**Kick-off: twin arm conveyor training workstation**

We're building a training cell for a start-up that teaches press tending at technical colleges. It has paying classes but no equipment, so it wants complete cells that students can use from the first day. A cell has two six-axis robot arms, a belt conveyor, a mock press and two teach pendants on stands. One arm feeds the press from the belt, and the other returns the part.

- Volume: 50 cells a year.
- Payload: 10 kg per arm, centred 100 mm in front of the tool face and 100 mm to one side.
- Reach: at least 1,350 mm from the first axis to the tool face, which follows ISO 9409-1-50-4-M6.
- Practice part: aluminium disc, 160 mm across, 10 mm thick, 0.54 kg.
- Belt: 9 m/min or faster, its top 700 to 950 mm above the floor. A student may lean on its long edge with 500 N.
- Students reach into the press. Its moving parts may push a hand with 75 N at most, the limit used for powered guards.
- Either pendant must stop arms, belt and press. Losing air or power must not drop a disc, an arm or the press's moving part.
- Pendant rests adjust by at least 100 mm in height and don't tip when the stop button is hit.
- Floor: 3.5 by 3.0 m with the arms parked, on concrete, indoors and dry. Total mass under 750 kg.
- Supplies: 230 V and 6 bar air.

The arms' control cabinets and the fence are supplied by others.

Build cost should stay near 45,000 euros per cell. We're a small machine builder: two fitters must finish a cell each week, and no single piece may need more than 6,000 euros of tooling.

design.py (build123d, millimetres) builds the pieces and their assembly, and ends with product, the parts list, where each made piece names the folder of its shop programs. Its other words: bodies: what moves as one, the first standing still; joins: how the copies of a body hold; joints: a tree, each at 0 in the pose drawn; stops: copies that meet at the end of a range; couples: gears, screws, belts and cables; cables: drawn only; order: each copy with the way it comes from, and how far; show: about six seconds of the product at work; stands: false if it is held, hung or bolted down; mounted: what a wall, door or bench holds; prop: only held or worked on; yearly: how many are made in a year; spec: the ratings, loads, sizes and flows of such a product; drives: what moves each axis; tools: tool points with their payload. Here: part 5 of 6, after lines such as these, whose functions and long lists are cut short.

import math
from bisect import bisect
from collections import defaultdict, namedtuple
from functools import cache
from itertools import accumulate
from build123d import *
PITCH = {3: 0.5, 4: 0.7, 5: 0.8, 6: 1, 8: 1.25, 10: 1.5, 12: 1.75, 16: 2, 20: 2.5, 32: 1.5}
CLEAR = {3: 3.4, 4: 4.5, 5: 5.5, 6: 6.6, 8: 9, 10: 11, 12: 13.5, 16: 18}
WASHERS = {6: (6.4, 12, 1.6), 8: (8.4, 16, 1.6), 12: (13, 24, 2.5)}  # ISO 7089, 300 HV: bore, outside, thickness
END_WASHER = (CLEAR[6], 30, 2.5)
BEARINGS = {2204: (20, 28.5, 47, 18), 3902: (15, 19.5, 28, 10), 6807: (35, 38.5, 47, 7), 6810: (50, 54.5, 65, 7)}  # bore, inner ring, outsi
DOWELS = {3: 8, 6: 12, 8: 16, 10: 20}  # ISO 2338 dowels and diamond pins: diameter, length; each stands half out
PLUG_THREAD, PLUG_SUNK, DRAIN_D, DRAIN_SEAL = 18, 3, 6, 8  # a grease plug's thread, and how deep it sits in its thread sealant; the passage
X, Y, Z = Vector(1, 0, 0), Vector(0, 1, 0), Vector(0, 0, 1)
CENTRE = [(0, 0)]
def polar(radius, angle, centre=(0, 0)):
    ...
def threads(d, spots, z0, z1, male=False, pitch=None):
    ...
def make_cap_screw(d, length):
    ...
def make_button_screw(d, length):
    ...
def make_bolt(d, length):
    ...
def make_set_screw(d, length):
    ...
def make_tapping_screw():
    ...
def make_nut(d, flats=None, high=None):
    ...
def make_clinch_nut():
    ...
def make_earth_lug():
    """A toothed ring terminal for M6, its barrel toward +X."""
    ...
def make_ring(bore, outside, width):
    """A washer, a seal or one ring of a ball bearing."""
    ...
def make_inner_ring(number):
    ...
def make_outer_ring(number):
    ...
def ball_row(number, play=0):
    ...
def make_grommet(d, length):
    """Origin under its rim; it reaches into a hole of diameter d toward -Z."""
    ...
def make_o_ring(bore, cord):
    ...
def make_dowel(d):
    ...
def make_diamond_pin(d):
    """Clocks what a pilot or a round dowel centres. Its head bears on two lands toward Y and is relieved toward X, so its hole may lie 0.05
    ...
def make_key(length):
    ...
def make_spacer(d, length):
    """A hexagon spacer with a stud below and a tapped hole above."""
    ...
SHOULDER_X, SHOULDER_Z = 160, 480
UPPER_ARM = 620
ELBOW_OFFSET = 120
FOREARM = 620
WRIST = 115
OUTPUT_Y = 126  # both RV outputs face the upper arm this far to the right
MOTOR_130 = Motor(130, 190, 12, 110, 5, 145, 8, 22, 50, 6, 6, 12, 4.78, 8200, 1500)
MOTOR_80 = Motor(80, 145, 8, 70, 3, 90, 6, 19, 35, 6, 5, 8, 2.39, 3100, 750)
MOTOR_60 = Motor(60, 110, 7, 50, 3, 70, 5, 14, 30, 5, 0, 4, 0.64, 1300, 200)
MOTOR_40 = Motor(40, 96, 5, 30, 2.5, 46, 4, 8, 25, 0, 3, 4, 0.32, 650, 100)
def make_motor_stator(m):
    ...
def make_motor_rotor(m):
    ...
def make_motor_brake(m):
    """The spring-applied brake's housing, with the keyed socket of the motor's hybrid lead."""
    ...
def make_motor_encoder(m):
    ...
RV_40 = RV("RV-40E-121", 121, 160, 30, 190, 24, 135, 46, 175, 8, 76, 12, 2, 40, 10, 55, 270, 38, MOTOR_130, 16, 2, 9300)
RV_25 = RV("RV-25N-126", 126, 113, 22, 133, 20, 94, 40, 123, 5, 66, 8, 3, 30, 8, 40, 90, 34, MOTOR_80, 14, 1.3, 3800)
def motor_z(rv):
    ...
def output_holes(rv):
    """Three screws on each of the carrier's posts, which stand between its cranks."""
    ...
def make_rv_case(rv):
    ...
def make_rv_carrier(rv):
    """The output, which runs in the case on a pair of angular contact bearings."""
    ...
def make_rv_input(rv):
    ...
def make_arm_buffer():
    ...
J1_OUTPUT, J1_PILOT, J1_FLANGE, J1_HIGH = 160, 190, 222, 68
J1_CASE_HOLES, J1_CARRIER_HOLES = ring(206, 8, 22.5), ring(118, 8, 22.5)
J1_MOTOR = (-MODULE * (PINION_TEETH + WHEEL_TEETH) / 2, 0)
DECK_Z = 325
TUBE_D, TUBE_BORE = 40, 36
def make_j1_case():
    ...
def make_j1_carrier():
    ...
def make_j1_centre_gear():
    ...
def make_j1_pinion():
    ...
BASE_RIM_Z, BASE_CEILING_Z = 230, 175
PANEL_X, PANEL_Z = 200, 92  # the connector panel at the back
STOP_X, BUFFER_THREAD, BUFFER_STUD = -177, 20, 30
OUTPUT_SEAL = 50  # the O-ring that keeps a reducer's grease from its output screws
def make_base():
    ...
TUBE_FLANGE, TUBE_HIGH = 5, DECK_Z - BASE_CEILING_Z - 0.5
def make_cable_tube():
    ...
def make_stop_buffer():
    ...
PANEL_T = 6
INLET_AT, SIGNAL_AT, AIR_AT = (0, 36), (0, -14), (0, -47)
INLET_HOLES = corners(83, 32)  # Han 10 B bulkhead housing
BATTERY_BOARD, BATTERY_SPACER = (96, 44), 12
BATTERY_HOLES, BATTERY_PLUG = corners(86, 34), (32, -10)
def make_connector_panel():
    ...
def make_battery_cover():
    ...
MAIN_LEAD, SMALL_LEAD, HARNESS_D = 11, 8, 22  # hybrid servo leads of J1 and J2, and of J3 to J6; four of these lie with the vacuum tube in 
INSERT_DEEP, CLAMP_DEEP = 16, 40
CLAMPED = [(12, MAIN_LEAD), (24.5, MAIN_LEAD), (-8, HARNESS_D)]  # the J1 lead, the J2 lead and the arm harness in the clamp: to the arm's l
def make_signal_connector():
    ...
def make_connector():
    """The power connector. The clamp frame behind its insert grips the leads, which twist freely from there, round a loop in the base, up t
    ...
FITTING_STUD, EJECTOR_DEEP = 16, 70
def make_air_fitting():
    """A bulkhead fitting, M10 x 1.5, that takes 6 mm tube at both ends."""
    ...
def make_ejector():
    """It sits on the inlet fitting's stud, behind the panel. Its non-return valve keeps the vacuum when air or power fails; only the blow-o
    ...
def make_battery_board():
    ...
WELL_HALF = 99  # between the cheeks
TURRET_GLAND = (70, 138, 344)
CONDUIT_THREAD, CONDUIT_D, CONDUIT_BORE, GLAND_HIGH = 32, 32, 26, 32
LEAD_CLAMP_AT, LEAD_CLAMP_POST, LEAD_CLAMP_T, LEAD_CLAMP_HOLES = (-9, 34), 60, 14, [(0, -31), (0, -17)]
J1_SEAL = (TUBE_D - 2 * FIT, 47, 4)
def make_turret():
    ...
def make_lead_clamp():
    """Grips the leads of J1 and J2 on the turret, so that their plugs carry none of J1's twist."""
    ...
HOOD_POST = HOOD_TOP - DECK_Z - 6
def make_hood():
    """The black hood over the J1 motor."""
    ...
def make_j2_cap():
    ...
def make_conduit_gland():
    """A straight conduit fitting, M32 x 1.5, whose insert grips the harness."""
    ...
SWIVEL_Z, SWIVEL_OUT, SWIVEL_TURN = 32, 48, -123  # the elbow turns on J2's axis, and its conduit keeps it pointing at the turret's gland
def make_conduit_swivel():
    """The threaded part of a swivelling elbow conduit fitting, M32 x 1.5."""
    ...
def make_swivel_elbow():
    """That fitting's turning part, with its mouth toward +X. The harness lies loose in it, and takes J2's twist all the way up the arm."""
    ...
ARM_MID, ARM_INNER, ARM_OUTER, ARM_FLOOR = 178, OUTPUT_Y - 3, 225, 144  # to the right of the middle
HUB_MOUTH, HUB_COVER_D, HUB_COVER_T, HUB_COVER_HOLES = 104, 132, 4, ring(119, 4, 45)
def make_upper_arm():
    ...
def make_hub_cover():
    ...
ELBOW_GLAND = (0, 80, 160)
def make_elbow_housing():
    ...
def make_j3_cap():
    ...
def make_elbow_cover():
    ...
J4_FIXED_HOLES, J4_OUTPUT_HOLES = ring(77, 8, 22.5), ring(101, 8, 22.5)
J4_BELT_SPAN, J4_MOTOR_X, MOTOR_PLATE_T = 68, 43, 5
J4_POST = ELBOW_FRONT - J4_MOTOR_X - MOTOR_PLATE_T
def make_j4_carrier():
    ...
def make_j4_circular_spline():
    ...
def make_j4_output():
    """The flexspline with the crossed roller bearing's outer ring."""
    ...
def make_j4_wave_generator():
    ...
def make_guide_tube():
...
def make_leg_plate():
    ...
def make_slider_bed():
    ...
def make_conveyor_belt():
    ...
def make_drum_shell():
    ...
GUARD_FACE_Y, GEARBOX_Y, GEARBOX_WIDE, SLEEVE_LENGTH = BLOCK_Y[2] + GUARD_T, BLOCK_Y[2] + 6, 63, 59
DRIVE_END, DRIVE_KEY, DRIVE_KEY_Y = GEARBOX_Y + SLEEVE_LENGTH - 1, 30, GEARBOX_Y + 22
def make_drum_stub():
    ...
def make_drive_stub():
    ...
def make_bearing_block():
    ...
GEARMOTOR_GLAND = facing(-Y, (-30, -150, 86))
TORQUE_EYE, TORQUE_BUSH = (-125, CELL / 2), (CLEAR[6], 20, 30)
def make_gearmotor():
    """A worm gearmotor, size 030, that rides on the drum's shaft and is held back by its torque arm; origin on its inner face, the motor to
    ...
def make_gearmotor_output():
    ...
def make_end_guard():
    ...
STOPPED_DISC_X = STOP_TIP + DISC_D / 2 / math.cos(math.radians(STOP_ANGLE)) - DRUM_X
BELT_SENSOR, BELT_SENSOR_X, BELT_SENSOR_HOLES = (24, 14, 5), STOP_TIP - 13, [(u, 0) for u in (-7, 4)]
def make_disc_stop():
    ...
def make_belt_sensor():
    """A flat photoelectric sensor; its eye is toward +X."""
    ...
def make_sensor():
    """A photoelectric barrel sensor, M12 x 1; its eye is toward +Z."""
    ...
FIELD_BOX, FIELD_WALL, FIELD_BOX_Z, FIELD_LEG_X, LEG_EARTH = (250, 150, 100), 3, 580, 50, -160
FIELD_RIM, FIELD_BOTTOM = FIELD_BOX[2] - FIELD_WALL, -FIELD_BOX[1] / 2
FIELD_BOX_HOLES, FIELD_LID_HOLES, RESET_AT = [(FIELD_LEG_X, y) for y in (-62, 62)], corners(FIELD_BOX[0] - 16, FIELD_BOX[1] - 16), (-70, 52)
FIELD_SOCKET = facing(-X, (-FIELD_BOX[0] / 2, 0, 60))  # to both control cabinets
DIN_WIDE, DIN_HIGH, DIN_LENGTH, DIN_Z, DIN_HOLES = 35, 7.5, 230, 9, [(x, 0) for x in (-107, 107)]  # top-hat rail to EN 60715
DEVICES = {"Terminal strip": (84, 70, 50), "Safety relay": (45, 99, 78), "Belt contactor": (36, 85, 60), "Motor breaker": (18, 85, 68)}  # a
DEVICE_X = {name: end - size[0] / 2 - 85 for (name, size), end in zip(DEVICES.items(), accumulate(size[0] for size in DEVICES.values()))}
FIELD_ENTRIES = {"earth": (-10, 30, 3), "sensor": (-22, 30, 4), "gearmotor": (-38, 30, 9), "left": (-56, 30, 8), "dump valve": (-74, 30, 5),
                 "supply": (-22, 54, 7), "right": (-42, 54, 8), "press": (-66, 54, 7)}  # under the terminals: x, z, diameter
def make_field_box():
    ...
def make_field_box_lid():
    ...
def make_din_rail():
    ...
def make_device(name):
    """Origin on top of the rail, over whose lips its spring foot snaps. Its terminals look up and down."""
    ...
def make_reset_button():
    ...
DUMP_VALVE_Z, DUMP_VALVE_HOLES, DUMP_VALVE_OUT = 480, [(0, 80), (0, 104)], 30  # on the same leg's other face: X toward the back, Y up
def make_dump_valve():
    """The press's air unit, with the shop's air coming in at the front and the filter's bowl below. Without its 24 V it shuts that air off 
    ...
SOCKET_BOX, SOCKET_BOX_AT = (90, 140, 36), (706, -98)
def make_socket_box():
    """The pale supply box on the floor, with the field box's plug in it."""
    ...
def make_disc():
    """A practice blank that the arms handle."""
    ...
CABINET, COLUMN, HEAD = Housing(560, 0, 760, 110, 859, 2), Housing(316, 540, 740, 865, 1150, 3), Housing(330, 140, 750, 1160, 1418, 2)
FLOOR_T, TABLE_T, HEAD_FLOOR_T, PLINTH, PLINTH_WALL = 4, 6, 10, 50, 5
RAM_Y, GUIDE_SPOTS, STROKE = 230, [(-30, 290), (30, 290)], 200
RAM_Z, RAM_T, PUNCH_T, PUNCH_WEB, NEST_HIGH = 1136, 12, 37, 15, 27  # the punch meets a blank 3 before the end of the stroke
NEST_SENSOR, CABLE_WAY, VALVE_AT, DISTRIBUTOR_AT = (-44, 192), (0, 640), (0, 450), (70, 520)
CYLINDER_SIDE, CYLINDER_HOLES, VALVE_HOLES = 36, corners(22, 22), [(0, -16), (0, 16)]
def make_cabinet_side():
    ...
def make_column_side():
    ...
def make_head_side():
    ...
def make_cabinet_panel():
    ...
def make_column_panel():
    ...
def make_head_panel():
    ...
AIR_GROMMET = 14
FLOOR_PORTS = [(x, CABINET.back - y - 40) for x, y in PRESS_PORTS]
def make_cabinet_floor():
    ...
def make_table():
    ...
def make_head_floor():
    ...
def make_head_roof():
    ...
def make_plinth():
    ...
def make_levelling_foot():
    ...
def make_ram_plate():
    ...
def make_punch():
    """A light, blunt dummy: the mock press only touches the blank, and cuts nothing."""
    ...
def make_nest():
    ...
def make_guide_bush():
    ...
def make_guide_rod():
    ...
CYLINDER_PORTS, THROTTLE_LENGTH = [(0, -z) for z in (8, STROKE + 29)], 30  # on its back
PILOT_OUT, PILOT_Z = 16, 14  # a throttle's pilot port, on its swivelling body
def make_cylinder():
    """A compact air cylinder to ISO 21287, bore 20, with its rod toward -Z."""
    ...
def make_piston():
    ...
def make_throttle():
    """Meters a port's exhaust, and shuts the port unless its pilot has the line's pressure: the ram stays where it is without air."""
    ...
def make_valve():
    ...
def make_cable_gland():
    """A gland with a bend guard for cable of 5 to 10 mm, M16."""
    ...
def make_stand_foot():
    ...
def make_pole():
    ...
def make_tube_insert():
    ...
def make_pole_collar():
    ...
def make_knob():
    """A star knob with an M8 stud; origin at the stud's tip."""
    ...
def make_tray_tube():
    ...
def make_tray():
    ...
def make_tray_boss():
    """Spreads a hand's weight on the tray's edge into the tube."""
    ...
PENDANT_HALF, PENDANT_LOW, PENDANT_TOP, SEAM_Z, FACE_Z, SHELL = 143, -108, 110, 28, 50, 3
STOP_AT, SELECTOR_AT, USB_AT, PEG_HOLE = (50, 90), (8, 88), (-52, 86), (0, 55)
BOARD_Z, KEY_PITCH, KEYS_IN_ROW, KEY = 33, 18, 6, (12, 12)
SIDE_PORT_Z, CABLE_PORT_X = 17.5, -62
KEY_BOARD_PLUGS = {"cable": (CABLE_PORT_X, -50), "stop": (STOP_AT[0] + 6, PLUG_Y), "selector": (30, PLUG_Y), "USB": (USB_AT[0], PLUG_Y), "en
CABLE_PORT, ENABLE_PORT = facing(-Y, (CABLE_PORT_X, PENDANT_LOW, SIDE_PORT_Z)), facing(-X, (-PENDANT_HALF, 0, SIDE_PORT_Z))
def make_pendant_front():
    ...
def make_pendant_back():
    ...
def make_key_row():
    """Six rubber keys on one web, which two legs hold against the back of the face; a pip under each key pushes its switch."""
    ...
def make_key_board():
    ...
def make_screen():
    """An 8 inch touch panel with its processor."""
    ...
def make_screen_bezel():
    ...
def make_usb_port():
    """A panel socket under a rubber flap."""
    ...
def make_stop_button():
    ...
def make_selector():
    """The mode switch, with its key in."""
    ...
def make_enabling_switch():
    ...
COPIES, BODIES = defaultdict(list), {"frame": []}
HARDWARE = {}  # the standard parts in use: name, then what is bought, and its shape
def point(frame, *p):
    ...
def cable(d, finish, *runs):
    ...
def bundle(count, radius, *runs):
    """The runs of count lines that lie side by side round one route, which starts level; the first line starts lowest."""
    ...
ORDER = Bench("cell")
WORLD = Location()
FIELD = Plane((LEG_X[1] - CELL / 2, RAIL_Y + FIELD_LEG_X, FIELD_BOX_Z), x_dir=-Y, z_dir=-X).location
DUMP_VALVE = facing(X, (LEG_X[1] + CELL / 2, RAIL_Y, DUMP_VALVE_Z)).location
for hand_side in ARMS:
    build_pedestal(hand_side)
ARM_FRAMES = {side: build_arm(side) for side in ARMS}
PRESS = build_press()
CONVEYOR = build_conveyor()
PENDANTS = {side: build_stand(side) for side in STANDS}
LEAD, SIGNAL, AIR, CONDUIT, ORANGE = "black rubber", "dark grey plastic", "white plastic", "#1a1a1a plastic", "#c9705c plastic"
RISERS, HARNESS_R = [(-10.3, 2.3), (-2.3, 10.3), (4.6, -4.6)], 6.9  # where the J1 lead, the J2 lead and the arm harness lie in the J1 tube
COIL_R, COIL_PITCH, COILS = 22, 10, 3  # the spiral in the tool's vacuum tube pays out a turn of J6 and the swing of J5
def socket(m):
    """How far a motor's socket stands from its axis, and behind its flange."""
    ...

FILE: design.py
def wire_arm(base, turret, shoulder, upper, elbow, fore, wrist, flange, earth, battery, bodies):
    T, U, E, F, W, G = bodies
    inlet_x, hub_y = INSERT_DEEP - PANEL_T - PANEL_X, ARM_OUTER + HUB_COVER_T
    inlet_z, signal_z, air_z = (PANEL_Z + at[1] for at in (INLET_AT, SIGNAL_AT, AIR_AT))
    first, second, third = ([(inlet_x + x, y, inlet_z, X) for x in (0, CLAMP_DEEP - INSERT_DEEP)] for y, _ in CLAMPED)
    rising = lambda spot: [(*spot, z, Z) for z in (135, BASE_CEILING_Z - TUBE_FLANGE)]
    clamped = lambda k: [(*RISERS[k], DECK_Z + 4, Z), *((LEAD_CLAMP_AT[0], LEAD_CLAMP_AT[1] + LEAD_CLAMP_HOLES[k][1], DECK_Z + LEAD_CLAMP_POST + z, Z) for z in (0, LEAD_CLAMP_T))]

    # in the base: the earth, the leads' brake and encoder cores, the ejector's lead, and the battery's, which is long enough to take its cover off
    cable(3, "#7fae3a plastic", ("frame", base, (inlet_x, -18, inlet_z + 13, X), (-120, -14, inlet_z + 24)), ("frame", earth, (18, 0, 2.4, -X)))
    cable(6, SIGNAL, ("frame", base, (inlet_x, 20, signal_z, X), (inlet_x + 20, 20, signal_z + 20, Z), (inlet_x + 20, 20, inlet_z - 13.5, Z)))
    cable(4, SIGNAL, ("frame", base, (inlet_x, -27, signal_z - 5, X), (-130, -27, signal_z - 5, X), (-116, -27, air_z + 14, -Z), (EJECTOR_DEEP - PANEL_X, -27, air_z, -X)))
    cable(4, SIGNAL, ("frame", base, (inlet_x, -14, signal_z + 8, X), (-122, -14, signal_z + 14, X), (-105, -14, signal_z - 2, -Z), (-122, -14, 59, -X)),
          ("frame", battery, *((BATTERY_PLUG[0] + 1.25, BATTERY_PLUG[1], z, -Z) for z in (24, 8))))

    # the leads of J1 and J2 take J1's twist between the connector's clamp and the turret's, round a loop in the base
    out, behind = socket(MOTOR_130)
    cable(MAIN_LEAD, LEAD, ("frame", base, *first, (-100, 34, 120), (-44, 84, 92), (26, 92, 56, (1, -0.2, -0.4)), (56, 46, 46, (-0.3, -1, 0.1)), (12, 12, 74), *rising(RISERS[0])),
          (T, turret, *clamped(0), (J1_MOTOR[0] + out - 4, 3, DECK_Z + behind - 10, Z)))
    cable(MAIN_LEAD, LEAD, ("frame", base, *second, (-106, 46, 122), (-48, 97, 94), (32, 105, 58, (1, -0.2, -0.4)), (69, 48, 46, (-0.3, -1, 0.1)), (22, 21, 76), *rising(RISERS[1])),
          (T, turret, *clamped(1), (6, 44, 444), (44, 77, 470), (SHOULDER_X - out, 84, SHOULDER_Z - 4, X)))

    # the conduit from the turret to the upper arm, and the loop from there to the elbow
    (turret_x, turret_y, turret_z), (elbow_x, elbow_y, elbow_z), mouth = TURRET_GLAND, ELBOW_GLAND, X.rotate(Axis.Y, -SWIVEL_TURN)
    to_arm = [(T, turret, (turret_x, -turret_y - 24, turret_z, -Y), (turret_x + 16, -232, turret_z + 24, (0.39, -0.71, 0.59))),
              (T, shoulder, *((*(mouth * out - Y * (hub_y + SWIVEL_Z)), -mouth) for out in (SWIVEL_OUT + 16, SWIVEL_Z)))]
    to_elbow = [(U, upper, (0, -hub_y - 24, UPPER_ARM, -Y)), (E, elbow, (15, -337, -13), (37, -384, 11), (55, -401, 59), (59, -380, 112), (36, -287, 158), (elbow_x, -elbow_y - 24, elbow_z, Y))]
    cable(CONDUIT_D, CONDUIT, *to_arm)
    cable(CONDUIT_D, CONDUIT, *to_elbow)

    # the arm harness: the vacuum tube and the leads of J3 to J6 run side by side, without a splice, round a loop in the base and up into the elbow
    air, j4, j3, j5, j6 = bundle(5, HARNESS_R, ("frame", base, *third, (-100, -32, 120), (-44, -82, 92), (30, -92, 54, (1, 0.2, -0.4)), (70, -42, 44, (-0.2, 1, 0.1)), (26, -9, 74), *rising(RISERS[2])),
                                 (T, turret, (*RISERS[2], DECK_Z + 4, Z), (32, -28, 376, (3, -2.8, 0.6)), (62, -70, 358, (1.6, -5, -2.6)), (turret_x, -WELL_HALF - 12, turret_z, -Y)), *to_arm,
                                 (U, upper, (0, -hub_y, 0, Y), (0, -ARM_MID - 4, 48, Z), (0, -ARM_MID - 4, UPPER_ARM - 48, Z), (0, -hub_y, UPPER_ARM, -Y)), *to_elbow,
                                 (E, elbow, (elbow_x, -elbow_y + 8, elbow_z, Y)))

    def through_j4(x, y, z):
        return E, elbow, (x, -34, ELBOW_OFFSET + 18 + z, (0.2, 1, -0.8)), (44, y, ELBOW_OFFSET + z, X)

    out, behind = socket(MOTOR_80)
    cable(SMALL_LEAD, LEAD, *j3, (E, elbow, (-14, -14, 135), (-8, 36, 100), (0, behind - OUTPUT_Y + RV_25.length - motor_z(RV_25), out, -Z)))
    out, behind = socket(MOTOR_60)
    cable(SMALL_LEAD, LEAD, *j4, (E, elbow, (J4_MOTOR_X - behind, -out, ELBOW_OFFSET + J4_BELT_SPAN - 5, (-0.5, 0.7, 0.6))))
    clipped = [(CLIP_AT[0] + end * CLIP_WIDE / 2, CLIP_R - CLIP_TAB - BAY_Y, CLIP_AT[1] + CLIP_REACH, X) for end in (-1, 1)]
    to_socket = [(J5_MOTOR_X + out, BAY_Y - behind - y, -0.4 * y, (0, 1, 0.4)) for y in (36, 5)]
    cable(SMALL_LEAD, LEAD, *j5, through_j4(3, 4.2, 2.6), (F, fore, (170, 4.2, 2.6, X), (290, 16, -12), (360, -8, -20), (410, -36, -22), *clipped, *to_socket))
    plug = lambda end, y=0: (COUPLER_AT[0] + end * COUPLER_SIZE[0] / 2, y - BAY_Y - COUPLER_SIZE[1] / 2, COUPLER_AT[1], X)
    cable(SMALL_LEAD, LEAD, *j6, through_j4(8, -4.2, 2.6), (F, fore, (170, -4.2, 2.6, X), (360, -16, 8), (436, -50, 17), (490, -73, 27, (1, -0.15, 0.18)), plug(-1)))
    cable(6, AIR, ("frame", base, (EJECTOR_DEEP - PANEL_X, 0, air_z, X), (-50, -52, 40)), *air[4:], through_j4(2, 0, -4.2),
          (F, fore, (170, 0, -4.2, X), (360, -14, -8), (430, -46, -10), (478, -50, 2, (1, 0.2, 0.4)), (AIR_PORT_X + 3, -22, 12, (0.1, 1, -0.4)), (AIR_PORT_X, 0, FITTING_STUD - FORK_R, -Z)))

    # J6's own two leads lie loose in one lap of the right bay and then turn into the J5 axis. The whole lap takes J5's twist, between the coupler and the wrist's grommet
    slant, j5_axis = X.rotate(Axis.Y, LAP_ANGLE), fore * Pos(FOREARM, 0, 0)
    for off in (-J6_LEAD_PITCH / 2, J6_LEAD_PITCH / 2):
        ends = zip((FOREARM, FORK_BACK + FORK_R), LAP_Y, (90, 270))
        bends = [(x + u, off - y, v, (v, 0, -u)) for x, y, start in ends for k in range(5) for u, v in [polar(LAP_R, start - 45 * k)]]
        dive = [(*(slant * (v - LAP_R) + Y * (LAP_R - LAP_Y[1] - u)), slant * u + Y * v) for k in range(4) for u, v in [polar(LAP_R - off, 30 * k)]]
        cable(J6_LEAD, LEAD, (F, fore, plug(1, off), *bends, (COUPLER_AT[0] - 14, off - LAP_Y[1], LAP_R, X)), (F, j5_axis, *dive[:3]),
              (W, j5_axis, dive[3], *((*(slant * -off - Y * y), Y) for y in (LEAD_TUBE_Y[1], socket(MOTOR_40)[0]))))

    # vacuum to the tool
    coil = [(AIR_PORT_X + COIL_R + u, -COIL_PITCH * k / 4, v - FORK_R - 20 - COIL_R, (-v, -COIL_PITCH / 2 / math.pi, u)) for k in range(4 * COILS + 2) for u, v in [polar(COIL_R, 180 + 90 * k)]]
    cable(6, AIR, (F, fore, (AIR_PORT_X, 0, -FORK_R - 17, -Z), *coil), (G, flange, (30, 85, -40, (0.6, 0.2, 0.5)), (MANIFOLD_X - 6, 45, -8, -Y), (MANIFOLD_X - 6, 8, -8, -Y)))
    for x, y in CUP_SPOTS:
        cable(4, AIR, (G, flange, (MANIFOLD_X + 24, y / 10, -4 if x < TOOL_REACH else -11, X), (x - 22, 0.62 * y, -36, (1, y / 50, -0.3)), (x, y, TOOL_T - 26, Z)))

def wire_cell():
    box_x, (left, right) = LEG_X[1] - CELL / 2 - 25, LEG_X
    press, gland = PRESS["frame"], CABLE_PORT.location * Pos(0, 0, 58)
    floor = lambda *points: ("frame", WORLD, *points)
    entry = lambda name, way: [(*point(FIELD, FIELD_ENTRIES[name][0], y, FIELD_ENTRIES[name][1]), Z * way) for y in (FIELD_BOTTOM - 12, -DEVICES["Terminal strip"][1] / 2)[::way]]
    along_brace = lambda d, k: [(left + 110, RAIL_Y + 26, BRACE_Z + k * d, X), (right - 170, RAIL_Y + 26, BRACE_Z + k * d, X)]

    cable(8, ORANGE, ("right tray", PENDANTS["right"] * gland, (0, 0, 0, Z)),
          floor((140, -742, 640), (112, -735, 480), (72, -700, 200), (92, -690, 36), (168, -712, 4, (1, -0.15, 0)), (270, -690, 4), (364, -595, 4), (667, -285, 4), (790, -170, 4, Y),
                (790, 40, 4), (box_x - 30, 250, 14), (box_x - 34, 322, 110, Z), *entry("right", 1)))
    cable(8, ORANGE, ("left tray", PENDANTS["left"] * gland, (0, 0, 0, Z)),
          floor((-696, -766, 776, (-0.85, -0.1, -0.5)), (-720, -740, 762, (-0.2, 1, -0.3)), (-694, -680, 742, (0.6, 1, -0.3)), (-612, -560, 690, (0.1, 0.3, -1)), (-640, -535, 520), (-730, -520, 410, -Z), (-690, -475, 310), (-718, -450, 200), (-705, -420, 40), (-690, -300, 4, Y), (-670, 150, 4, Y),
                *along_brace(9, -1), *entry("left", 1)))
    cable(9, LEAD, ("frame", CONVEYOR["gearmotor"] * GEARMOTOR_GLAND.location, (0, 0, 4, Z), (0, 0, 20, Z)), floor((-1050, 330, 520, (1, -0.2, -0.3)), (left + 10, 262, 400, (0.4, 0, -1)), *along_brace(9, 0), *entry("gearmotor", 1)))
    cable(4, LEAD, ("frame", CONVEYOR["eye"], (-BELT_SENSOR[0] / 2, 0, 2.5, -X), (-32, -20, 2.2, -Y), (-10, -GUARD_FACE_Y, 2.8, (0.3, -1, 0))),
          floor((-1115, -286, 805, (0.7, 0, -1)), (-900, -262, 690, (1, 0, -0.4)), (left + 10, -258, 610, (1, 0, -0.8)), (left + 50, -205, 480, -Z), (left + 62, -185, 260), (left + 110, -150, 110, (0, 1, -0.3)),
                (left + 70, 200, 120, Y), (left + 75, RAIL_Y + 40, 170), *along_brace(9, 1), *entry("sensor", 1)))

    cable(3, "#7fae3a plastic", ("frame", CONVEYOR["earth"], (18, 0, 2.4, X)), floor(*entry("earth", 1)))
    cable(7, "grey plastic", ("frame", CONVEYOR["socket_box"], (0, 26, SOCKET_BOX[2] + 10, Y)), floor((742, 110, 8), (box_x - 48, 240, 14), (box_x - 45, 297, 110, Z), *entry("supply", 1)))
    cable(5, SIGNAL, ("frame", DUMP_VALVE, (15, 42, DUMP_VALVE_OUT, X), (70, 30, DUMP_VALVE_OUT - 6, (1, -0.6, -0.3)), (112, -32, -26, (0.5, -0.5, -1))), floor(*entry("dump valve", 1)))

    # inside the field box, each from the upper (1) or lower (-1) terminals of one device to those of another
    for d, finish, side, z, *ends in ((3, LEAD, 1, 24, ("Terminal strip", 30), ("Motor breaker", 0)), (3, LEAD, -1, 24, ("Safety relay", 10), ("Motor breaker", 0)),
                                      (3, LEAD, 1, 34, ("Safety relay", 10), ("Belt contactor", 6)), (3, LEAD, -1, 42, ("Terminal strip", 36), ("Belt contactor", -6)),
                                      (3, SIGNAL, 1, 44, ("Terminal strip", 14), ("Safety relay", -10)), (3, SIGNAL, 1, 54, ("Terminal strip", 24), ("Belt contactor", -6))):
        (x0, y0), (x1, y1) = ((DEVICE_X[name] + x, side * DEVICES[name][1] / 2) for name, x in ends)
        cable(d, finish, ("frame", FIELD, (x0, y0, z, Y * side), (x0 + 17, side * 67, z, X), (x1 - 17, side * 67, z, X), (x1, y1, z, Y * -side)))
    strip_x, relay_y = DEVICE_X["Terminal strip"], DEVICES["Safety relay"][1] / 2
    cable(8, SIGNAL, ("frame", FIELD * FIELD_SOCKET.location, (0, 4, -INSERT_DEEP, -Z)), ("frame", FIELD, (strip_x - DEVICES["Terminal strip"][0] / 2, 0, 54, X)))
    cable(2.5, SIGNAL, ("frame", FIELD, (*RESET_AT, FIELD_BOX[2] - 36, -Z), (RESET_AT[0] + 14, 56, 50, X), (-38, 63, 64, (1, 0.3, 0.8)), (-10, 66, 76, X), (DEVICE_X["Safety relay"] - 14, relay_y, 76, -Y)))

    # the press: a signal cable from the field box, and an air tube from the dump valve to the distributor, which feeds the valve and the pilots of both checks
    under, (cx, cy), (ax, ay) = CABINET.z0 - FLOOR_T, *FLOOR_PORTS
    valve = Vector(*VALVE_AT, HEAD.z0)
    rise = lambda x: [(x, CABLE_WAY[1], COLUMN.z0 - 60, Z), (x, CABLE_WAY[1], HEAD.z0 + 10, Z)]
    terminal = lambda x: [(x, valve.Y + 120, valve.Z + 40), (x, valve.Y + 77.5, valve.Z + 25, -Y)]
    cable(7, "grey plastic", floor(*entry("press", -1), (730, 350, 400), (585, 380, 234), (362, 440, 112), (150, 800, 8)),
          ("frame", press, (cx, cy - 160, 4, Y), (cx, cy, under - 58, Z), (cx, cy, under + 60, Z), *rise(-4), *terminal(2)))
    head = press * Pos(*DISTRIBUTOR_AT, HEAD.z0)
    cable(8, "grey plastic", ("frame", DUMP_VALVE, (37, 0, DUMP_VALVE_OUT, X)), floor((868, 345, 462, (-0.7, 0.7, -0.3)), (765, 385, 385), (596, 400, 192), (385, 460, 90), (230, 800, 8)),
          ("frame", press, (ax, ay - 160, 4, Y), (ax, ay, under - 40, Z), (ax, ay, under + 60, Z), *rise(10), (34, CABLE_WAY[1] - 28, valve.Z + 48, (0.65, -0.76, 0))), ("frame", head, (0, 24, 8, -Y)))
    cable(8, "grey plastic", ("frame", head, (0, -24, 8, -Y)), ("frame", press, (DISTRIBUTOR_AT[0] - 15, valve.Y + 6, valve.Z + 10, (-1, -1, 0)), (17.5, valve.Y - 10, valve.Z + 11, -X)))
    for y, (_, down) in zip((-5, 5), CYLINDER_PORTS):
        port = Vector(PILOT_OUT, RAM_Y + CYLINDER_SIDE / 2 + PILOT_Z, valve.Z - down)
        cable(4, AIR, ("frame", head, (0, y, 15, Z), (0, y - 40, 65 + 3 * y, (0, -1, -down / 400))), ("frame", press, (*(port + Vector(54, 45, 0)), -Y), (*port, -X)))
    for x, (_, down) in zip((-8, 8), CYLINDER_PORTS):
        climb = [(x, valve.Y - 80, valve.Z + z, Z) for z in (55, -down - 45) if -down > 100]
        cable(6, AIR, ("frame", press, (x, valve.Y - 37.5, valve.Z + 11, -Y), *climb, *((0, RAM_Y + CYLINDER_SIDE / 2 + THROTTLE_LENGTH + y, valve.Z - down, -Y) for y in (45, 0))))
    cable(4, LEAD, ("frame", press, (*NEST_SENSOR, COLUMN.z0 - 44, -Z), (-30, 400, COLUMN.z0 - 170, Y), *rise(-15), *terminal(-8)))
    cable(3, LEAD, ("frame", press, (-CYLINDER_SIDE / 2, RAM_Y, valve.Z + 120, -X), (-60, RAM_Y + 130, valve.Z + 70), (-14, valve.Y + 57.5, valve.Z + 25, X)))  # the reed switches

    # inside each pendant the cable's cores go to the key board, and from it to the screen and the switches
    for side, frame in PENDANTS.items():
        on, plug = f"{side} tray", lambda name: (*KEY_BOARD_PLUGS[name], BOARD_Z - 7)
        cable(5, SIGNAL, (on, frame, (CABLE_PORT_X, PENDANT_LOW + 9, SIDE_PORT_Z, Y), (*plug("cable"), (0, 1, 0.6))))
        for name, at, end in (("stop", STOP_AT, FACE_Z - 36), ("selector", SELECTOR_AT, FACE_Z - 28), ("USB", USB_AT, FACE_Z - 14)):
            cable(2.5, SIGNAL, (on, frame, (at[0], at[1] - 6, end, (0, -1, -0.6)), (*plug(name), (0, -1, 0.4))))
        cable(2.5, SIGNAL, (on, frame, (24 - PENDANT_HALF, 0, SIDE_PORT_Z, X), (*plug("enable"), (1, 0, 0.5))))
        x = KEY_BOARD_PLUGS["screen"][0]
        cable(2.5, SIGNAL, (on, frame, (x, 68, FACE_Z - SHELL - 7, -Z), (x, 68, BOARD_Z - 3, -Z), (x, 58, BOARD_Z - 12, -Y), (*plug("screen"), (0, -1, 0.6))))


for frames in ARM_FRAMES.values():
    wire_arm(**frames)
wire_cell()


# ================================================================ AT WORK
def reach(side, x, y, z, heading, roll=0):
    """The joints' moves that bring the cups' middle to a point, with the tool bar level and pointing along heading."""
    (x0, y0), high, _, drawn = ARMS[side]
    wrist = Vector(x - x0, y - y0, z + CUP_DROP + WRIST - high - SHOULDER_Z) - X.rotate(Axis.Z, heading) * TOOL_REACH
    out, chord = math.hypot(wrist.X, wrist.Y) - SHOULDER_X, math.hypot(FOREARM, ELBOW_OFFSET)
    span = math.hypot(out, wrist.Z)
    corner = lambda a, b, c: math.degrees(math.acos((a * a + b * b - c * c) / (2 * a * b)))
    j1 = math.degrees(math.atan2(wrist.X, -wrist.Y))
    j2 = 90 - math.degrees(math.atan2(wrist.Z, out)) - corner(UPPER_ARM, span, chord)
    j3 = 90 + math.degrees(math.atan2(ELBOW_OFFSET, FOREARM)) - corner(UPPER_ARM, chord, span)
    angles = j1, j2, j3, roll, 90 - j2 - j3, (j1 - heading + 90) % 360 - 180
    return {f"{side} J{k + 1}": round(angle - rest, 2) for k, (angle, rest) in enumerate(zip(angles, drawn))}


# The right arm empties the nest onto the belt while the left arm feeds it from the disc stop; then the ram comes down.
PICK, NEST = (STOPPED_DISC_X, 0, BELT_Z + DISC_T), point(PRESS["frame"], 0, RAM_Y, COLUMN.z0 + NEST_HIGH + DISC_T)
above = lambda at, dx, dz: (at[0] + dx, at[1], at[2] + dz)
CLEAR_LEFT, CLEAR_RIGHT = reach("left", *above(NEST, -330, 60), 0), reach("right", *above(NEST, 330, 60), 180)
SHOW = [
    {"move": {**reach("left", *above(PICK, 0, 120), -90), **CLEAR_RIGHT, "drive drum": -260}, "seconds": 1},
    {"move": {**reach("left", *PICK, -90), **reach("right", *NEST, 180)}, "seconds": 0.6},
    {"move": {**reach("left", *above(PICK, 0, 160), -90), **CLEAR_RIGHT}, "seconds": 0.6},
    {"move": {**CLEAR_LEFT, **reach("right", 640, 260, 1060, -90, -25), "drive drum": -520}, "seconds": 1},
    {"move": {**reach("left", *NEST, 0), **reach("right", 900, 0, BELT_Z + DISC_T, -90)}, "seconds": 0.6},
    {"move": {**reach("left", *above(NEST, -420, 100), 10, 25), **reach("right", 900, 100, 1000, -90)}, "seconds": 0.6},
    {"move": {"ram": STROKE, "drive drum": -700}, "seconds": 0.9},
    {"move": {**{f"{side} J{k}": 0 for side in ARMS for k in range(1, 7)}, "ram": 0, "drive drum": -1080}, "seconds": 1.4},
]


def copies(name, piece):
    return [place * piece for place in COPIES[name]]


if __name__ == "__main__":
    assembly = Compound(children=[
        *copies("Pedestal top", make_pedestal_top()),  # Pedestal top
        *copies("Tall post", make_tall_post()),  # Tall post
        *copies("Short tie", make_short_tie()),  # Short tie
        *copies("Long tie", make_long_tie()),  # Long tie
        *copies("Pedestal foot", make_pedestal_foot()),  # Pedestal foot
        *copies("Low post", make_low_post()),  # Low post
        *copies("Dowel 8", make_dowel(8)),  # Dowel 8
        *copies("Floor anchor", make_floor_anchor()),  # Floor anchor
        *copies("Turret", make_turret()),  # Turret
        *copies("Bearing 6810 inner ring", make_inner_ring(6810) + ball_row(6810)),  # Bearing 6810 inner ring
        *copies("Bearing 6810 outer ring", make_outer_ring(6810) - ball_row(6810, 0.1)),  # Bearing 6810 outer ring
        *copies("RV-50C case", make_j1_case()),  # RV-50C case
        *copies("RV-50C carrier", make_j1_carrier()),  # RV-50C carrier
        *copies("RV-50C centre gear", make_j1_centre_gear()),  # RV-50C centre gear
        *copies("Diamond pin 10", make_diamond_pin(10)),  # Diamond pin 10
        *copies("O-ring 190", make_o_ring(J1_PILOT, 2)),  # O-ring 190
        *copies("Tube seal", make_ring(*J1_SEAL)),  # Tube seal
        *copies("Base", make_base()),  # Base
        *copies("Stop buffer", make_stop_buffer()),  # Stop buffer
        *copies("O-ring 50", make_o_ring(OUTPUT_SEAL, 2)),  # O-ring 50
        *copies("O-ring 8", make_o_ring(DRAIN_SEAL, 2)),  # O-ring 8
        *copies("O-ring 40", make_o_ring(TUBE_D, 2)),  # O-ring 40
        *copies("Cable tube", make_cable_tube()),  # Cable tube
        *copies("Earth lug", make_earth_lug()),  # Earth lug
        *copies("Connector panel", make_connector_panel()),  # Connector panel
        *copies("Connector", make_connector()),  # Connector
        *copies("Signal connector", make_signal_connector()),  # Signal connector
        *copies("Air fitting", make_air_fitting()),  # Air fitting
        *copies("Ejector", make_ejector()),  # Ejector
        *copies("Battery cover", make_battery_cover()),  # Battery cover
        *copies("Board spacer", make_spacer(3, BATTERY_SPACER)),  # Board spacer
        *copies("Battery board", make_battery_board()),  # Battery board
        *copies("Clamp post", make_spacer(5, LEAD_CLAMP_POST)),  # Clamp post
        *copies("Lead clamp", make_lead_clamp()),  # Lead clamp
        *copies("Motor 130 stator", make_motor_stator(MOTOR_130)),  # Motor 130 stator
        *copies("Motor 130 rotor", make_motor_rotor(MOTOR_130)),  # Motor 130 rotor
        *copies("Motor 130 brake", make_motor_brake(MOTOR_130)),  # Motor 130 brake
        *copies("Motor 130 encoder", make_motor_encoder(MOTOR_130)),  # Motor 130 encoder
        *copies("O-ring 110", make_o_ring(MOTOR_130.pilot, RV_40.cord)),  # O-ring 110
        *copies("J1 pinion", make_j1_pinion()),  # J1 pinion
        *copies("End washer", make_ring(*END_WASHER)),  # End washer
        *copies("RV-40E case", make_rv_case(RV_40)),  # RV-40E case
        *copies("RV-40E carrier", make_rv_carrier(RV_40)),  # RV-40E carrier
        *copies("RV-40E input gear", make_rv_input(RV_40)),  # RV-40E input gear
        *copies("O-ring 160", make_o_ring(RV_40.pilot, RV_40.cord)),  # O-ring 160
        *copies("Conduit gland", make_conduit_gland()),  # Conduit gland
        *copies("Arm buffer", make_arm_buffer()),  # Arm buffer
        *copies("Upper arm", make_upper_arm()),  # Upper arm
        *copies("Washer M12", make_ring(*WASHERS[12])),  # Washer M12
        *copies("Elbow housing", make_elbow_housing()),  # Elbow housing
        *copies("Dowel", make_dowel(6)),  # Dowel
        *copies("O-ring 70", make_o_ring(MOTOR_80.pilot, RV_25.cord)),  # O-ring 70
        *copies("Motor 80 stator", make_motor_stator(MOTOR_80)),  # Motor 80 stator
        *copies("Motor 80 rotor", make_motor_rotor(MOTOR_80)),  # Motor 80 rotor
        *copies("Motor 80 brake", make_motor_brake(MOTOR_80)),  # Motor 80 brake
        *copies("Motor 80 encoder", make_motor_encoder(MOTOR_80)),  # Motor 80 encoder
        *copies("RV-25N case", make_rv_case(RV_25)),  # RV-25N case
        *copies("RV-25N carrier", make_rv_carrier(RV_25)),  # RV-25N carrier
        *copies("RV-25N input gear", make_rv_input(RV_25)),  # RV-25N input gear
        *copies("Diamond pin 8", make_diamond_pin(8)),  # Diamond pin 8
        *copies("O-ring 113", make_o_ring(RV_25.pilot, RV_25.cord)),  # O-ring 113
        *copies("Washer M8", make_ring(*WASHERS[8])),  # Washer M8
        *copies("J4 carrier", make_j4_carrier()),  # J4 carrier
        *copies("J4 circular spline", make_j4_circular_spline()),  # J4 circular spline
        *copies("J4 output", make_j4_output()),  # J4 output
        *copies("J4 wave generator", make_j4_wave_generator()),  # J4 wave generator
        *copies("Diamond pin 6", make_diamond_pin(6)),  # Diamond pin 6
        *copies("Large pulley", make_large_pulley()),  # Large pulley
        *copies("Motor spacer", make_spacer(4, J4_POST)),  # Motor spacer
        *copies("J4 motor plate", make_j4_motor_plate()),  # J4 motor plate
        *copies("Motor 60 stator", make_motor_stator(MOTOR_60)),  # Motor 60 stator
        *copies("Motor 60 rotor", make_motor_rotor(MOTOR_60)),  # Motor 60 rotor
        *copies("Motor 60 brake", make_motor_brake(MOTOR_60)),  # Motor 60 brake
        *copies("Motor 60 encoder", make_motor_encoder(MOTOR_60)),  # Motor 60 encoder
        *copies("Small pulley", make_small_pulley()),  # Small pulley
        *copies("J4 belt", make_j4_belt()),  # J4 belt
        *copies("Guide tube", make_guide_tube()),  # Guide tube
        *copies("Forearm", make_forearm()),  # Forearm
        *copies("Wrist body", make_wrist_body()),  # Wrist body
        *copies("O-ring 12", make_o_ring(WAVE_BORE_SEAL, WAVE_CORD)),  # O-ring 12
        *copies("Input cap", make_input_cap()),  # Input cap
        *copies("Input seal", make_ring(*INPUT_SEAL)),  # Input seal
        *copies("Bearing 3902 inner ring", make_inner_ring(3902)),  # Bearing 3902 inner ring
        *copies("Bearing 3902 outer ring", make_outer_ring(3902)),  # Bearing 3902 outer ring
        *copies("Input shaft", make_input_shaft()),  # Input shaft
        *copies("Bearing retainer", make_bearing_retainer()),  # Bearing retainer
        *copies("Input spacer", make_ring(*INPUT_SPACER)),  # Input spacer
        *copies("Input key", make_key(INPUT_KEY)),  # Input key
        *copies("O-ring 54", make_o_ring(WAVE_CASE_SEAL, WAVE_CORD)),  # O-ring 54
        *copies("Diamond pin 3", make_diamond_pin(3)),  # Diamond pin 3
        *copies("J5 reducer case", make_wave_case()),  # J5 reducer case
        *copies("J5 reducer output", make_wave_output()),  # J5 reducer output
        *copies("J5 wave generator", make_wave_generator()),  # J5 wave generator
        *copies("Bearing 6807 inner ring", make_inner_ring(6807)),  # Bearing 6807 inner ring
        *copies("Bearing 6807 outer ring", make_outer_ring(6807)),  # Bearing 6807 outer ring
        *copies("Trunnion", make_trunnion()),  # Trunnion
        *copies("Lead tube", make_lead_tube()),  # Lead tube
        *copies("Wrist grommet", make_wrist_grommet()),  # Wrist grommet
        *copies("Lead coupler", make_lead_coupler()),  # Lead coupler
        *copies("Lead clip", make_lead_clip()),  # Lead clip
        *copies("J5 motor plate", make_j5_motor_plate()),  # J5 motor plate
        *copies("J5 belt", make_j5_belt()),  # J5 belt
        *copies("J6 adaptor", make_j6_adaptor()),  # J6 adaptor
        *copies("O-ring 30", make_o_ring(MOTOR_40.pilot, ADAPTOR_CORD)),  # O-ring 30
        *copies("Motor 40 stator", make_motor_stator(MOTOR_40)),  # Motor 40 stator
        *copies("Motor 40 rotor", make_motor_rotor(MOTOR_40)),  # Motor 40 rotor
        *copies("Motor 40 brake", make_motor_brake(MOTOR_40)),  # Motor 40 brake
        *copies("Motor 40 encoder", make_motor_encoder(MOTOR_40)),  # Motor 40 encoder
        *copies("J6 reducer case", make_wave_case()),  # J6 reducer case
        *copies("J6 reducer output", make_wave_output()),  # J6 reducer output
        *copies("J6 wave generator", make_wave_generator()),  # J6 wave generator
        *copies("Nose ring", make_nose_ring()),  # Nose ring
        *copies("Tool flange", make_tool_flange()),  # Tool flange
        *copies("Hood post", make_spacer(5, HOOD_POST)),  # Hood post
        *copies("Hood", make_hood()),  # Hood
        *copies("J2 cap", make_j2_cap()),  # J2 cap
        *copies("J3 cap", make_j3_cap()),  # J3 cap
        *copies("Elbow cover", make_elbow_cover()),  # Elbow cover
        *copies("Hub cover", make_hub_cover()),  # Hub cover
        *copies("Conduit swivel", make_conduit_swivel()),  # Conduit swivel
        *copies("Swivel elbow", make_swivel_elbow()),  # Swivel elbow
        *copies("Nut M32x1.5", make_nut(CONDUIT_THREAD, 41, 6)),  # Nut M32x1.5
        *copies("Cover post", make_spacer(3, COVER_POST)),  # Cover post
        *copies("Belt cover", make_fork_cover()),  # Belt cover
        *copies("Cable cover", make_fork_cover()),  # Cable cover
        *copies("Tool bar", make_tool_bar()),  # Tool bar
        *copies("Suction cup", make_suction_cup()),  # Suction cup
        *copies("Nut M8", make_nut(8)),  # Nut M8
        *copies("Manifold", make_manifold()),  # Manifold
        *copies("Cabinet floor", make_cabinet_floor()),  # Cabinet floor
        *copies("Plinth", make_plinth()),  # Plinth
        *copies("Weld nut", make_nut(12, 19, 10)),  # Weld nut
        *copies("Cabinet side", make_cabinet_side()),  # Cabinet side
        *copies("Clinch nut", make_clinch_nut()),  # Clinch nut
        *copies("Table", make_table()),  # Table
        *copies("Column side", make_column_side()),  # Column side
        *copies("Head floor", make_head_floor()),  # Head floor
        *copies("Head side", make_head_side()),  # Head side
        *copies("Head roof", make_head_roof()),  # Head roof
        *copies("Levelling foot", make_levelling_foot()),  # Levelling foot
        *copies("Nut M12", make_nut(12)),  # Nut M12
        *copies("Sensor", make_sensor()),  # Sensor
        *copies("Nut M12x1", make_nut(12, 15, 4)),  # Nut M12x1
        *copies("Cable gland", make_cable_gland()),  # Cable gland
        *copies("Nut M16x1.5", make_nut(16, 19, 4)),  # Nut M16x1.5
        *copies("Air grommet", make_grommet(AIR_GROMMET, FLOOR_T + 2)),  # Air grommet
        *copies("Guide bush", make_guide_bush()),  # Guide bush
        *copies("Cylinder", make_cylinder()),  # Cylinder
        *copies("Piston", make_piston()),  # Piston
        *copies("Throttle", make_throttle()),  # Throttle
        *copies("Valve", make_valve()),  # Valve
        *copies("Air distributor", make_manifold()),  # Air distributor
        *copies("Guide rod", make_guide_rod()),  # Guide rod
        *copies("Ram plate", make_ram_plate()),  # Ram plate
        *copies("Punch", make_punch()),  # Punch
        *copies("Nest", make_nest()),  # Nest
        *copies("Nest washer", make_ring(CLEAR[8], 32, 3)),  # Nest washer
        *copies("Cabinet panel", make_cabinet_panel()),  # Cabinet panel
        *copies("Column panel", make_column_panel()),  # Column panel
        *copies("Head panel", make_head_panel()),  # Head panel
        *copies("Slider bed", make_slider_bed()),  # Slider bed
        *copies("Rail", make_rail()),  # Rail
        *copies("Slot nut", make_slot_nut()),  # Slot nut
        *copies("Drum shell", make_drum_shell()),  # Drum shell
        *copies("Drum stub", make_drum_stub()),  # Drum stub
        *copies("Drive stub", make_drive_stub()),  # Drive stub
        *copies("Bearing 2204 inner ring", make_inner_ring(2204)),  # Bearing 2204 inner ring
        *copies("Bearing 2204 outer ring", make_outer_ring(2204)),  # Bearing 2204 outer ring
        *copies("Bearing block", make_bearing_block()),  # Bearing block
        *copies("Conveyor belt", make_conveyor_belt()),  # Conveyor belt
        *copies("Leg", make_leg()),  # Leg
        *copies("Leg plate", make_leg_plate()),  # Leg plate
        *copies("Conveyor foot", make_conveyor_foot()),  # Conveyor foot
        *copies("Cross brace", make_cross_brace()),  # Cross brace
        *copies("Long brace", make_long_brace()),  # Long brace
        *copies("Field box", make_field_box()),  # Field box
        *copies("DIN rail", make_din_rail()),  # DIN rail
        *copies("Terminal strip", make_device("Terminal strip")),  # Terminal strip
        *copies("Safety relay", make_device("Safety relay")),  # Safety relay
        *copies("Belt contactor", make_device("Belt contactor")),  # Belt contactor
        *copies("Motor breaker", make_device("Motor breaker")),  # Motor breaker
        *copies("Field box lid", make_field_box_lid()),  # Field box lid
        *copies("Reset button", make_reset_button()),  # Reset button
        *copies("Dump valve", make_dump_valve()),  # Dump valve
        *copies("Corner bracket", make_corner_bracket()),  # Corner bracket
        *copies("End guard", make_end_guard()),  # End guard
        *copies("Key", make_key(DRIVE_KEY)),  # Key
        *copies("Gearmotor", make_gearmotor()),  # Gearmotor
        *copies("Gearmotor output", make_gearmotor_output()),  # Gearmotor output
        *copies("Torque bush", make_ring(*TORQUE_BUSH)),  # Torque bush
        *copies("Washer M6", make_ring(*WASHERS[6])),  # Washer M6
        *copies("Disc stop", make_disc_stop()),  # Disc stop
        *copies("Belt sensor", make_belt_sensor()),  # Belt sensor
        *copies("Socket box", make_socket_box()),  # Socket box
        *copies("Disc", make_disc()),  # Disc
        *copies("Pole", make_pole()),  # Pole
        *copies("Pole collar", make_pole_collar()),  # Pole collar
        *copies("Tube insert", make_tube_insert()),  # Tube insert
        *copies("Stand foot", make_stand_foot()),  # Stand foot
        *copies("Tray tube", make_tray_tube()),  # Tray tube
        *copies("Tray boss", make_tray_boss()),  # Tray boss
        *copies("Tray", make_tray()),  # Tray
        *copies("Knob", make_knob()),  # Knob
        *copies("Pendant front", make_pendant_front()),  # Pendant front
        *copies("Screen", make_screen()),  # Screen
        *copies("Screen bezel", make_screen_bezel()),  # Screen bezel
        *copies("USB port", make_usb_port()),  # USB port
        *copies("Stop button", make_stop_button()),  # Stop button
        *copies("Nut M22x1", make_nut(22, 27, 4)),  # Nut M22x1
        *copies("Selector", make_selector()),  # Selector
        *copies("Nut M16x1", make_nut(16, 20, 4)),  # Nut M16x1
        *copies("Function keys", make_key_row()),  # Function keys
        *copies("Jog keys", make_key_row()),  # Jog keys
        *copies("Key board", make_key_board()),  # Key board
        *copies("Pendant back", make_pendant_back()),  # Pendant back
        *copies("Pendant gland", make_cable_gland()),  # Pendant gland
        *copies("Enabling switch", make_enabling_switch()),  # Enabling switch
        *copies("Tapping screw", make_tapping_screw()),  # Tapping screw
        *copies("Bolt M8x30", make_bolt(8, 30)),  # Bolt M8x30
        *copies("Bolt M16x40", make_bolt(16, 40)),  # Bolt M16x40
        *copies("Button screw M3x8", make_button_screw(3, 8)),  # Button screw M3x8
        *copies("Button screw M4x8", make_button_screw(4, 8)),  # Button screw M4x8
        *copies("Button screw M4x12", make_button_screw(4, 12)),  # Button screw M4x12
        *copies("Button screw M5x12", make_button_screw(5, 12)),  # Button screw M5x12
        *copies("Button screw M5x16", make_button_screw(5, 16)),  # Button screw M5x16
        *copies("Button screw M6x12", make_button_screw(6, 12)),  # Button screw M6x12
        *copies("Button screw M6x16", make_button_screw(6, 16)),  # Button screw M6x16
        *copies("Button screw M8x25", make_button_screw(8, 25)),  # Button screw M8x25
        *copies("Button screw M8x60", make_button_screw(8, 60)),  # Button screw M8x60
        *copies("Cap screw M3x8", make_cap_screw(3, 8)),  # Cap screw M3x8
        *copies("Cap screw M3x12", make_cap_screw(3, 12)),  # Cap screw M3x12
        *copies("Cap screw M3x20", make_cap_screw(3, 20)),  # Cap screw M3x20
        *copies("Cap screw M4x10", make_cap_screw(4, 10)),  # Cap screw M4x10
        *copies("Cap screw M4x12", make_cap_screw(4, 12)),  # Cap screw M4x12
        *copies("Cap screw M4x14", make_cap_screw(4, 14)),  # Cap screw M4x14
        *copies("Cap screw M4x16", make_cap_screw(4, 16)),  # Cap screw M4x16
        *copies("Cap screw M4x20", make_cap_screw(4, 20)),  # Cap screw M4x20
        *copies("Cap screw M4x25", make_cap_screw(4, 25)),  # Cap screw M4x25
        *copies("Cap screw M4x30", make_cap_screw(4, 30)),  # Cap screw M4x30
        *copies("Cap screw M4x50", make_cap_screw(4, 50)),  # Cap screw M4x50
        *copies("Cap screw M5x12", make_cap_screw(5, 12)),  # Cap screw M5x12
        *copies("Cap screw M5x16", make_cap_screw(5, 16)),  # Cap screw M5x16
        *copies("Cap screw M5x20", make_cap_screw(5, 20)),  # Cap screw M5x20
        *copies("Cap screw M5x25", make_cap_screw(5, 25)),  # Cap screw M5x25
        *copies("Cap screw M5x30", make_cap_screw(5, 30)),  # Cap screw M5x30

        *copies("Cap screw M5x40", make_cap_screw(5, 40)),  # Cap screw M5x40
        *copies("Cap screw M6x10", make_cap_screw(6, 10)),  # Cap screw M6x10
        *copies("Cap screw M6x14", make_cap_screw(6, 14)),  # Cap screw M6x14
        *copies("Cap screw M6x16", make_cap_screw(6, 16)),  # Cap screw M6x16
        *copies("Cap screw M6x20", make_cap_screw(6, 20)),  # Cap screw M6x20
        *copies("Cap screw M6x22", make_cap_screw(6, 22)),  # Cap screw M6x22
        *copies("Cap screw M6x25", make_cap_screw(6, 25)),  # Cap screw M6x25
        *copies("Cap screw M6x40", make_cap_screw(6, 40)),  # Cap screw M6x40
        *copies("Cap screw M6x45", make_cap_screw(6, 45)),  # Cap screw M6x45
        *copies("Cap screw M8x16", make_cap_screw(8, 16)),  # Cap screw M8x16
        *copies("Cap screw M8x20", make_cap_screw(8, 20)),  # Cap screw M8x20
        *copies("Cap screw M8x22", make_cap_screw(8, 22)),  # Cap screw M8x22
        *copies("Cap screw M8x25", make_cap_screw(8, 25)),  # Cap screw M8x25
        *copies("Cap screw M8x30", make_cap_screw(8, 30)),  # Cap screw M8x30
        *copies("Cap screw M8x40", make_cap_screw(8, 40)),  # Cap screw M8x40
        *copies("Cap screw M10x35", make_cap_screw(10, 35)),  # Cap screw M10x35
        *copies("Cap screw M12x35", make_cap_screw(12, 35)),  # Cap screw M12x35
        *copies("Set screw M4x5", make_set_screw(4, 5)),  # Set screw M4x5
        *copies("Set screw M10x12", make_set_screw(10, 12)),  # Set screw M10x12
    ])

RED, BLACK, BLACK_PLASTIC, GREY, BRIGHT, ZINC = "#a82838 paint", "#1d1d1f paint", "#1d1d1f plastic", "#b4b6b1 paint", "aluminium", "zinc steel"
IRON, CAST, ALU, PROFILE, STEEL, SHEET = "cast iron", "aluminium A356", "aluminium 6061-T6", "aluminium 6063-T6", "mild steel S235", "steel DC01"


def made(material, finish, *names, folder=None, **more):
    return {name: {"folder": folder or name.lower().replace(" ", "_"), "material": material, "finish": finish, **more} for name in names}


def bought(name, what, finish, grams, material="steel", taps=()):
    return {name: {"bought": what, "finish": finish, "material": material, "grams": grams, **({"threads": list(taps)} if taps else {})}}


def motor_pieces(m):
    what = f"AC servo motor {m.size} flange 220 V {m.watts} W {m.torque} N m with oil seal, 24 V brake and 17-bit absolute encoder"
    end = threads(m.end_tap, CENTRE, m.shaft_length, m.shaft_length - 3 * m.end_tap) if m.end_tap else ()
    return {**bought(f"Motor {m.size} stator", what, BLACK, round(0.55 * m.grams)), **bought(f"Motor {m.size} rotor", what, "steel", round(0.2 * m.grams), taps=end),
            **bought(f"Motor {m.size} brake", what, "dark grey paint", round(0.21 * m.grams)), **bought(f"Motor {m.size} encoder", what, BLACK_PLASTIC, round(0.04 * m.grams), "PBT")}


def rv_pieces(rv):
    what, size = f"cycloidal reducer {rv.name} with main bearings and lip seal, output {3 * rv.posts} x M{rv.out_screw} on {rv.out_circle} and a dowel hole of {rv.dowel}", rv.name[:6]
    return {**bought(f"{size} case", what, "blackened steel", round(0.4 * rv.grams)), **bought(f"{size} input gear", what, "steel", round(0.04 * rv.grams)),
            **bought(f"{size} carrier", what, "steel", round(0.56 * rv.grams), taps=threads(rv.out_screw, output_holes(rv), rv.length, rv.length - 2 * rv.out_screw))}


def wave_pieces(joint, ratio):
    what = f"strain wave reducer CSG-17-{ratio}-2UH with crossed roller bearing"
    return {**bought(f"{joint} reducer case", what, "blackened steel", 380), **bought(f"{joint} wave generator", what, "steel", 80),
            **bought(f"{joint} reducer output", what, "steel", 220, taps=threads(5, WAVE_OUTPUT_HOLES, 0, 10))}


def bearing_pieces(number):
    (kind, grams), (bore, _, outside, width) = BEARING_KINDS[number], BEARINGS[number]
    what = f"{kind} {number}, {bore} x {outside} x {width}"
    return {**bought(f"Bearing {number} inner ring", what, "steel", round(0.3 * grams)), **bought(f"Bearing {number} outer ring", what, "steel", round(0.7 * grams))}


def spacer_threads(d, length):
    return threads(d, CENTRE, 0, -2 * d, True) + threads(d, CENTRE, length, length - 3 * d)


J1_UNIT, J4_UNIT = "cycloidal reducer RV-50C, hollow, with centre gear, main bearings and lip seal", "strain wave reducer SHG-25-50-2UH, hollow, with crossed roller bearing"
GEARMOTOR = "AC gear motor 230 V 90 W with thermal protector, worm 30:1, hollow shaft and torque arm"
CYLINDER, GLAND = "air cylinder ISO 21287 20 x 200 with cushion rings and two reed switches", "cable gland M16 x 1.5 with bend guard, for 5 to 10 mm"
BEARING_KINDS = {2204: ("sealed self-aligning ball bearing", 140), 3902: ("sealed double-row angular contact ball bearing", 23), 6807: ("sealed ball bearing", 27), 6810: ("ball bearing", 50)}  # and grams
O_RINGS = {J1_PILOT: 2, TUBE_D: 2, OUTPUT_SEAL: 2, DRAIN_SEAL: 2, WAVE_CASE_SEAL: WAVE_CORD, WAVE_BORE_SEAL: WAVE_CORD, MOTOR_40.pilot: ADAPTOR_CORD, **{d: rv.cord for rv in (RV_40, RV_25) for d in (rv.pilot, rv.motor.pilot)}}
PORT_TAPS = [{"male": False, "d": 5, "pitch": PITCH[5], "from": [0, CYLINDER_SIDE / 2, -v], "to": [0, CYLINDER_SIDE / 2 - 6, -v]} for _, v in CYLINDER_PORTS]
FIELD_TAPS = [*threads(4, FIELD_LID_HOLES, FIELD_RIM, FIELD_RIM - 12), *threads(4, DIN_HOLES, DIN_Z, 1),
              *({"male": False, "d": 4, "pitch": PITCH[4], "from": point(FIELD_SOCKET.location, *s, 0), "to": point(FIELD_SOCKET.location, *s, -8)} for s in INLET_HOLES)]
SWIVEL = "swivel elbow conduit fitting M32"
CONDUIT_TAP = threads(CONDUIT_THREAD, CENTRE, 0, -10, True)

product = {
    "name": "Twin arm conveyor training workstation",
    "yearly": 50,
    "pieces": {
        **made(IRON, BLACK, "Base"), **made(IRON, RED, "Turret"), **made(IRON, "#85878b paint", "Stand foot"),
        **made(CAST, RED, "Upper arm", "Elbow housing", "J4 carrier", "Forearm", "Wrist body"), **made(CAST, BLACK, "Elbow cover"),
        **made("ASA", BLACK_PLASTIC, "Hood", "J2 cap", "J3 cap"), **made("PETG", BLACK_PLASTIC, "Pendant front", "Pendant back"),
        **made("ASA", "#2c2c2e plastic", "Belt cover", folder="fork_cover"), **made("ASA", "#a82838 plastic", "Cable cover", folder="fork_cover"),
        **made("silicone", "white plastic", "Jog keys", folder="key_row"), **made("silicone", "#c8504c plastic", "Function keys", folder="key_row"),
        **made("acrylic", "#c8504c plastic", "Screen bezel"), **made("acetal (POM)", "white plastic", "Guide tube"),
        **made(ALU, BRIGHT, "Cable tube", "Small pulley", "Large pulley", "Input cap", "Trunnion", "Lead tube", "Tool bar", "Nest"),
        **made(ALU, BLACK, "J6 adaptor", "Nose ring", "Bearing block", "Ram plate", "Punch"),
        **made("case-hardening steel 16MnCr5", "steel", "J1 pinion"), **made("steel C45", "blackened steel", "Input shaft", "Tool flange"),
        **made(STEEL, ZINC, "J4 motor plate", "J5 motor plate", "Bearing retainer", "Leg plate", "Conveyor foot", "Drum shell", "Drum stub", "Drive stub"),
        **made(STEEL, RED, "Hub cover"), **made("phosphor bronze", "bronze", "Guide bush"),
        **made(STEEL, BLACK, "Connector panel", "Battery cover", "Pedestal top", "Pedestal foot", "Tall post", "Low post", "Short tie", "Long tie", "Pole", "Pole collar", "Tray tube", "Tray boss"),
        **made(SHEET, "#29292b paint", "Tray"), **made(PROFILE, BRIGHT, "Rail", "Leg", "Cross brace", "Long brace"),
        **made("stainless steel 304", "stainless steel", "Slider bed", "End guard", "Disc stop"),
        **made(SHEET, GREY, "Cabinet side", "Column side", "Head side", "Cabinet panel", "Column panel", "Head panel", "Head roof"),
        **made(STEEL, GREY, "Cabinet floor", "Table", "Head floor", "Plinth"),
        **made("FR4", "green plastic", "Battery board", "Key board"),
        **{name: piece for m in (MOTOR_130, MOTOR_80, MOTOR_60, MOTOR_40) for name, piece in motor_pieces(m).items()},
        **rv_pieces(RV_40), **rv_pieces(RV_25), **wave_pieces("J5", J5_RATIO), **wave_pieces("J6", J6_RATIO),
        **bought("RV-50C case", J1_UNIT, "blackened steel", 5400), **bought("RV-50C centre gear", J1_UNIT, "steel", 1500),
        **bought("RV-50C carrier", J1_UNIT, "steel", 9200, taps=threads(10, J1_CARRIER_HOLES, 0, 20)),
        **bought("J4 circular spline", J4_UNIT, "steel", 700, taps=threads(4, J4_FIXED_HOLES, 0, 12)), **bought("J4 wave generator", J4_UNIT, "steel", 500),
        **bought("J4 output", J4_UNIT, "blackened steel", 900),
        **{name: piece for number in BEARINGS for name, piece in bearing_pieces(number).items()},
        **{f"O-ring {bore}": {"bought": f"ORING {bore}x{cord}"} for bore, cord in O_RINGS.items()},
        **{"Dowel" if d == 6 else f"Dowel {d}": {"bought": f"ISO2338 {d}x{DOWELS[d]}"} for d in (6, 8)},
        **{k: v for d, grams in ((3, 0.4), (6, 2.1), (8, 4.9), (10, 9.6))
           for k, v in bought(f"Diamond pin {d}", f"diamond locating pin {d} x {DOWELS[d]}, hardened, with a press-fit shank", "steel", grams).items()},
        **{f"Washer M{d}": {"bought": f"ISO7089 M{d}"} for d in WASHERS}, "Clinch nut": {"bought": "CLINCH M4"},
        **{name: {"bought": what} for name, (what, *_) in HARDWARE.items()},
        "Nut M8": {"bought": "ISO4032 M8"}, "Nut M12": {"bought": "ISO4032 M12"}, "Tapping screw": {"bought": "TAPPING 2.9x13"},
        **bought("Tube seal", "rotary lip seal 40 x 47 x 4 NBR", "black rubber", 4, "rubber NBR"), **bought("Input seal", "rotary lip seal 18 x 24 x 3 NBR", "black rubber", 1.2, "rubber NBR"),
        **bought("Wrist grommet", "slit strain relief grommet 23 x 10 for two 4 mm cables", "black rubber", 6, "rubber NBR"), **bought("Air grommet", "grommet 14 x 6", "black rubber", 1, "rubber NBR"),
        **bought("End washer", "shaft end washer 6.6 x 30 x 2.5", ZINC, 13), **bought("Nest washer", "wide washer 9 x 32 x 3", ZINC, 17), **bought("Input spacer", "spacer ring 15 x 19 x 2", "steel", 1.6),
        **bought("J4 belt", "timing belt HTD 290-5M-9", "black rubber", 11, "rubber CR"), **bought("J5 belt", "timing belt HTD 420-5M-9", "black rubber", 16, "rubber CR"),
        **bought("Conveyor belt", "conveyor belt of PVC-coated fabric 400 x 4880 x 2, spliced on the frame", "#6c9c7e plastic", 4500, "fabric"),
        **bought("Stop buffer", f"shouldered stop pin M{BUFFER_THREAD}, grade 8.8, with polyurethane sleeve 34 x 32", "black rubber", 180, "steel and polyurethane", threads(BUFFER_THREAD, CENTRE, 0, -BUFFER_STUD, True)),
        **bought("Arm buffer", "polyurethane block buffer 50 x 25 x 20, 95 Shore A, on a steel plate", "black rubber", 60, "steel and polyurethane"),
        **bought("Floor anchor", "wedge anchor M12 x 110 with washer and nut", ZINC, 45),
        **bought("Connector", "heavy-duty connector Han 10 B, three modules of 3 x 40 A and 4 x 10 A at 400 V, with cable clamp frame", "grey paint", 260, "aluminium"),
        **bought("Signal connector", "heavy-duty connector Han 10 B, three screened signal modules of 20 x 4 A", "grey paint", 190, "aluminium"),
        **bought("Lead clamp", "cable clamp for two 11 mm cables", BLACK_PLASTIC, 10, "PA6"),
        **bought("Lead clip", "rubber-lined P-clip for 8 mm cable, 9 wide", ZINC, 3),
        **bought("Lead coupler", "keyed hybrid servo plug and socket 400 V 8 A on a foot", BLACK_PLASTIC, 20, "PA6"),
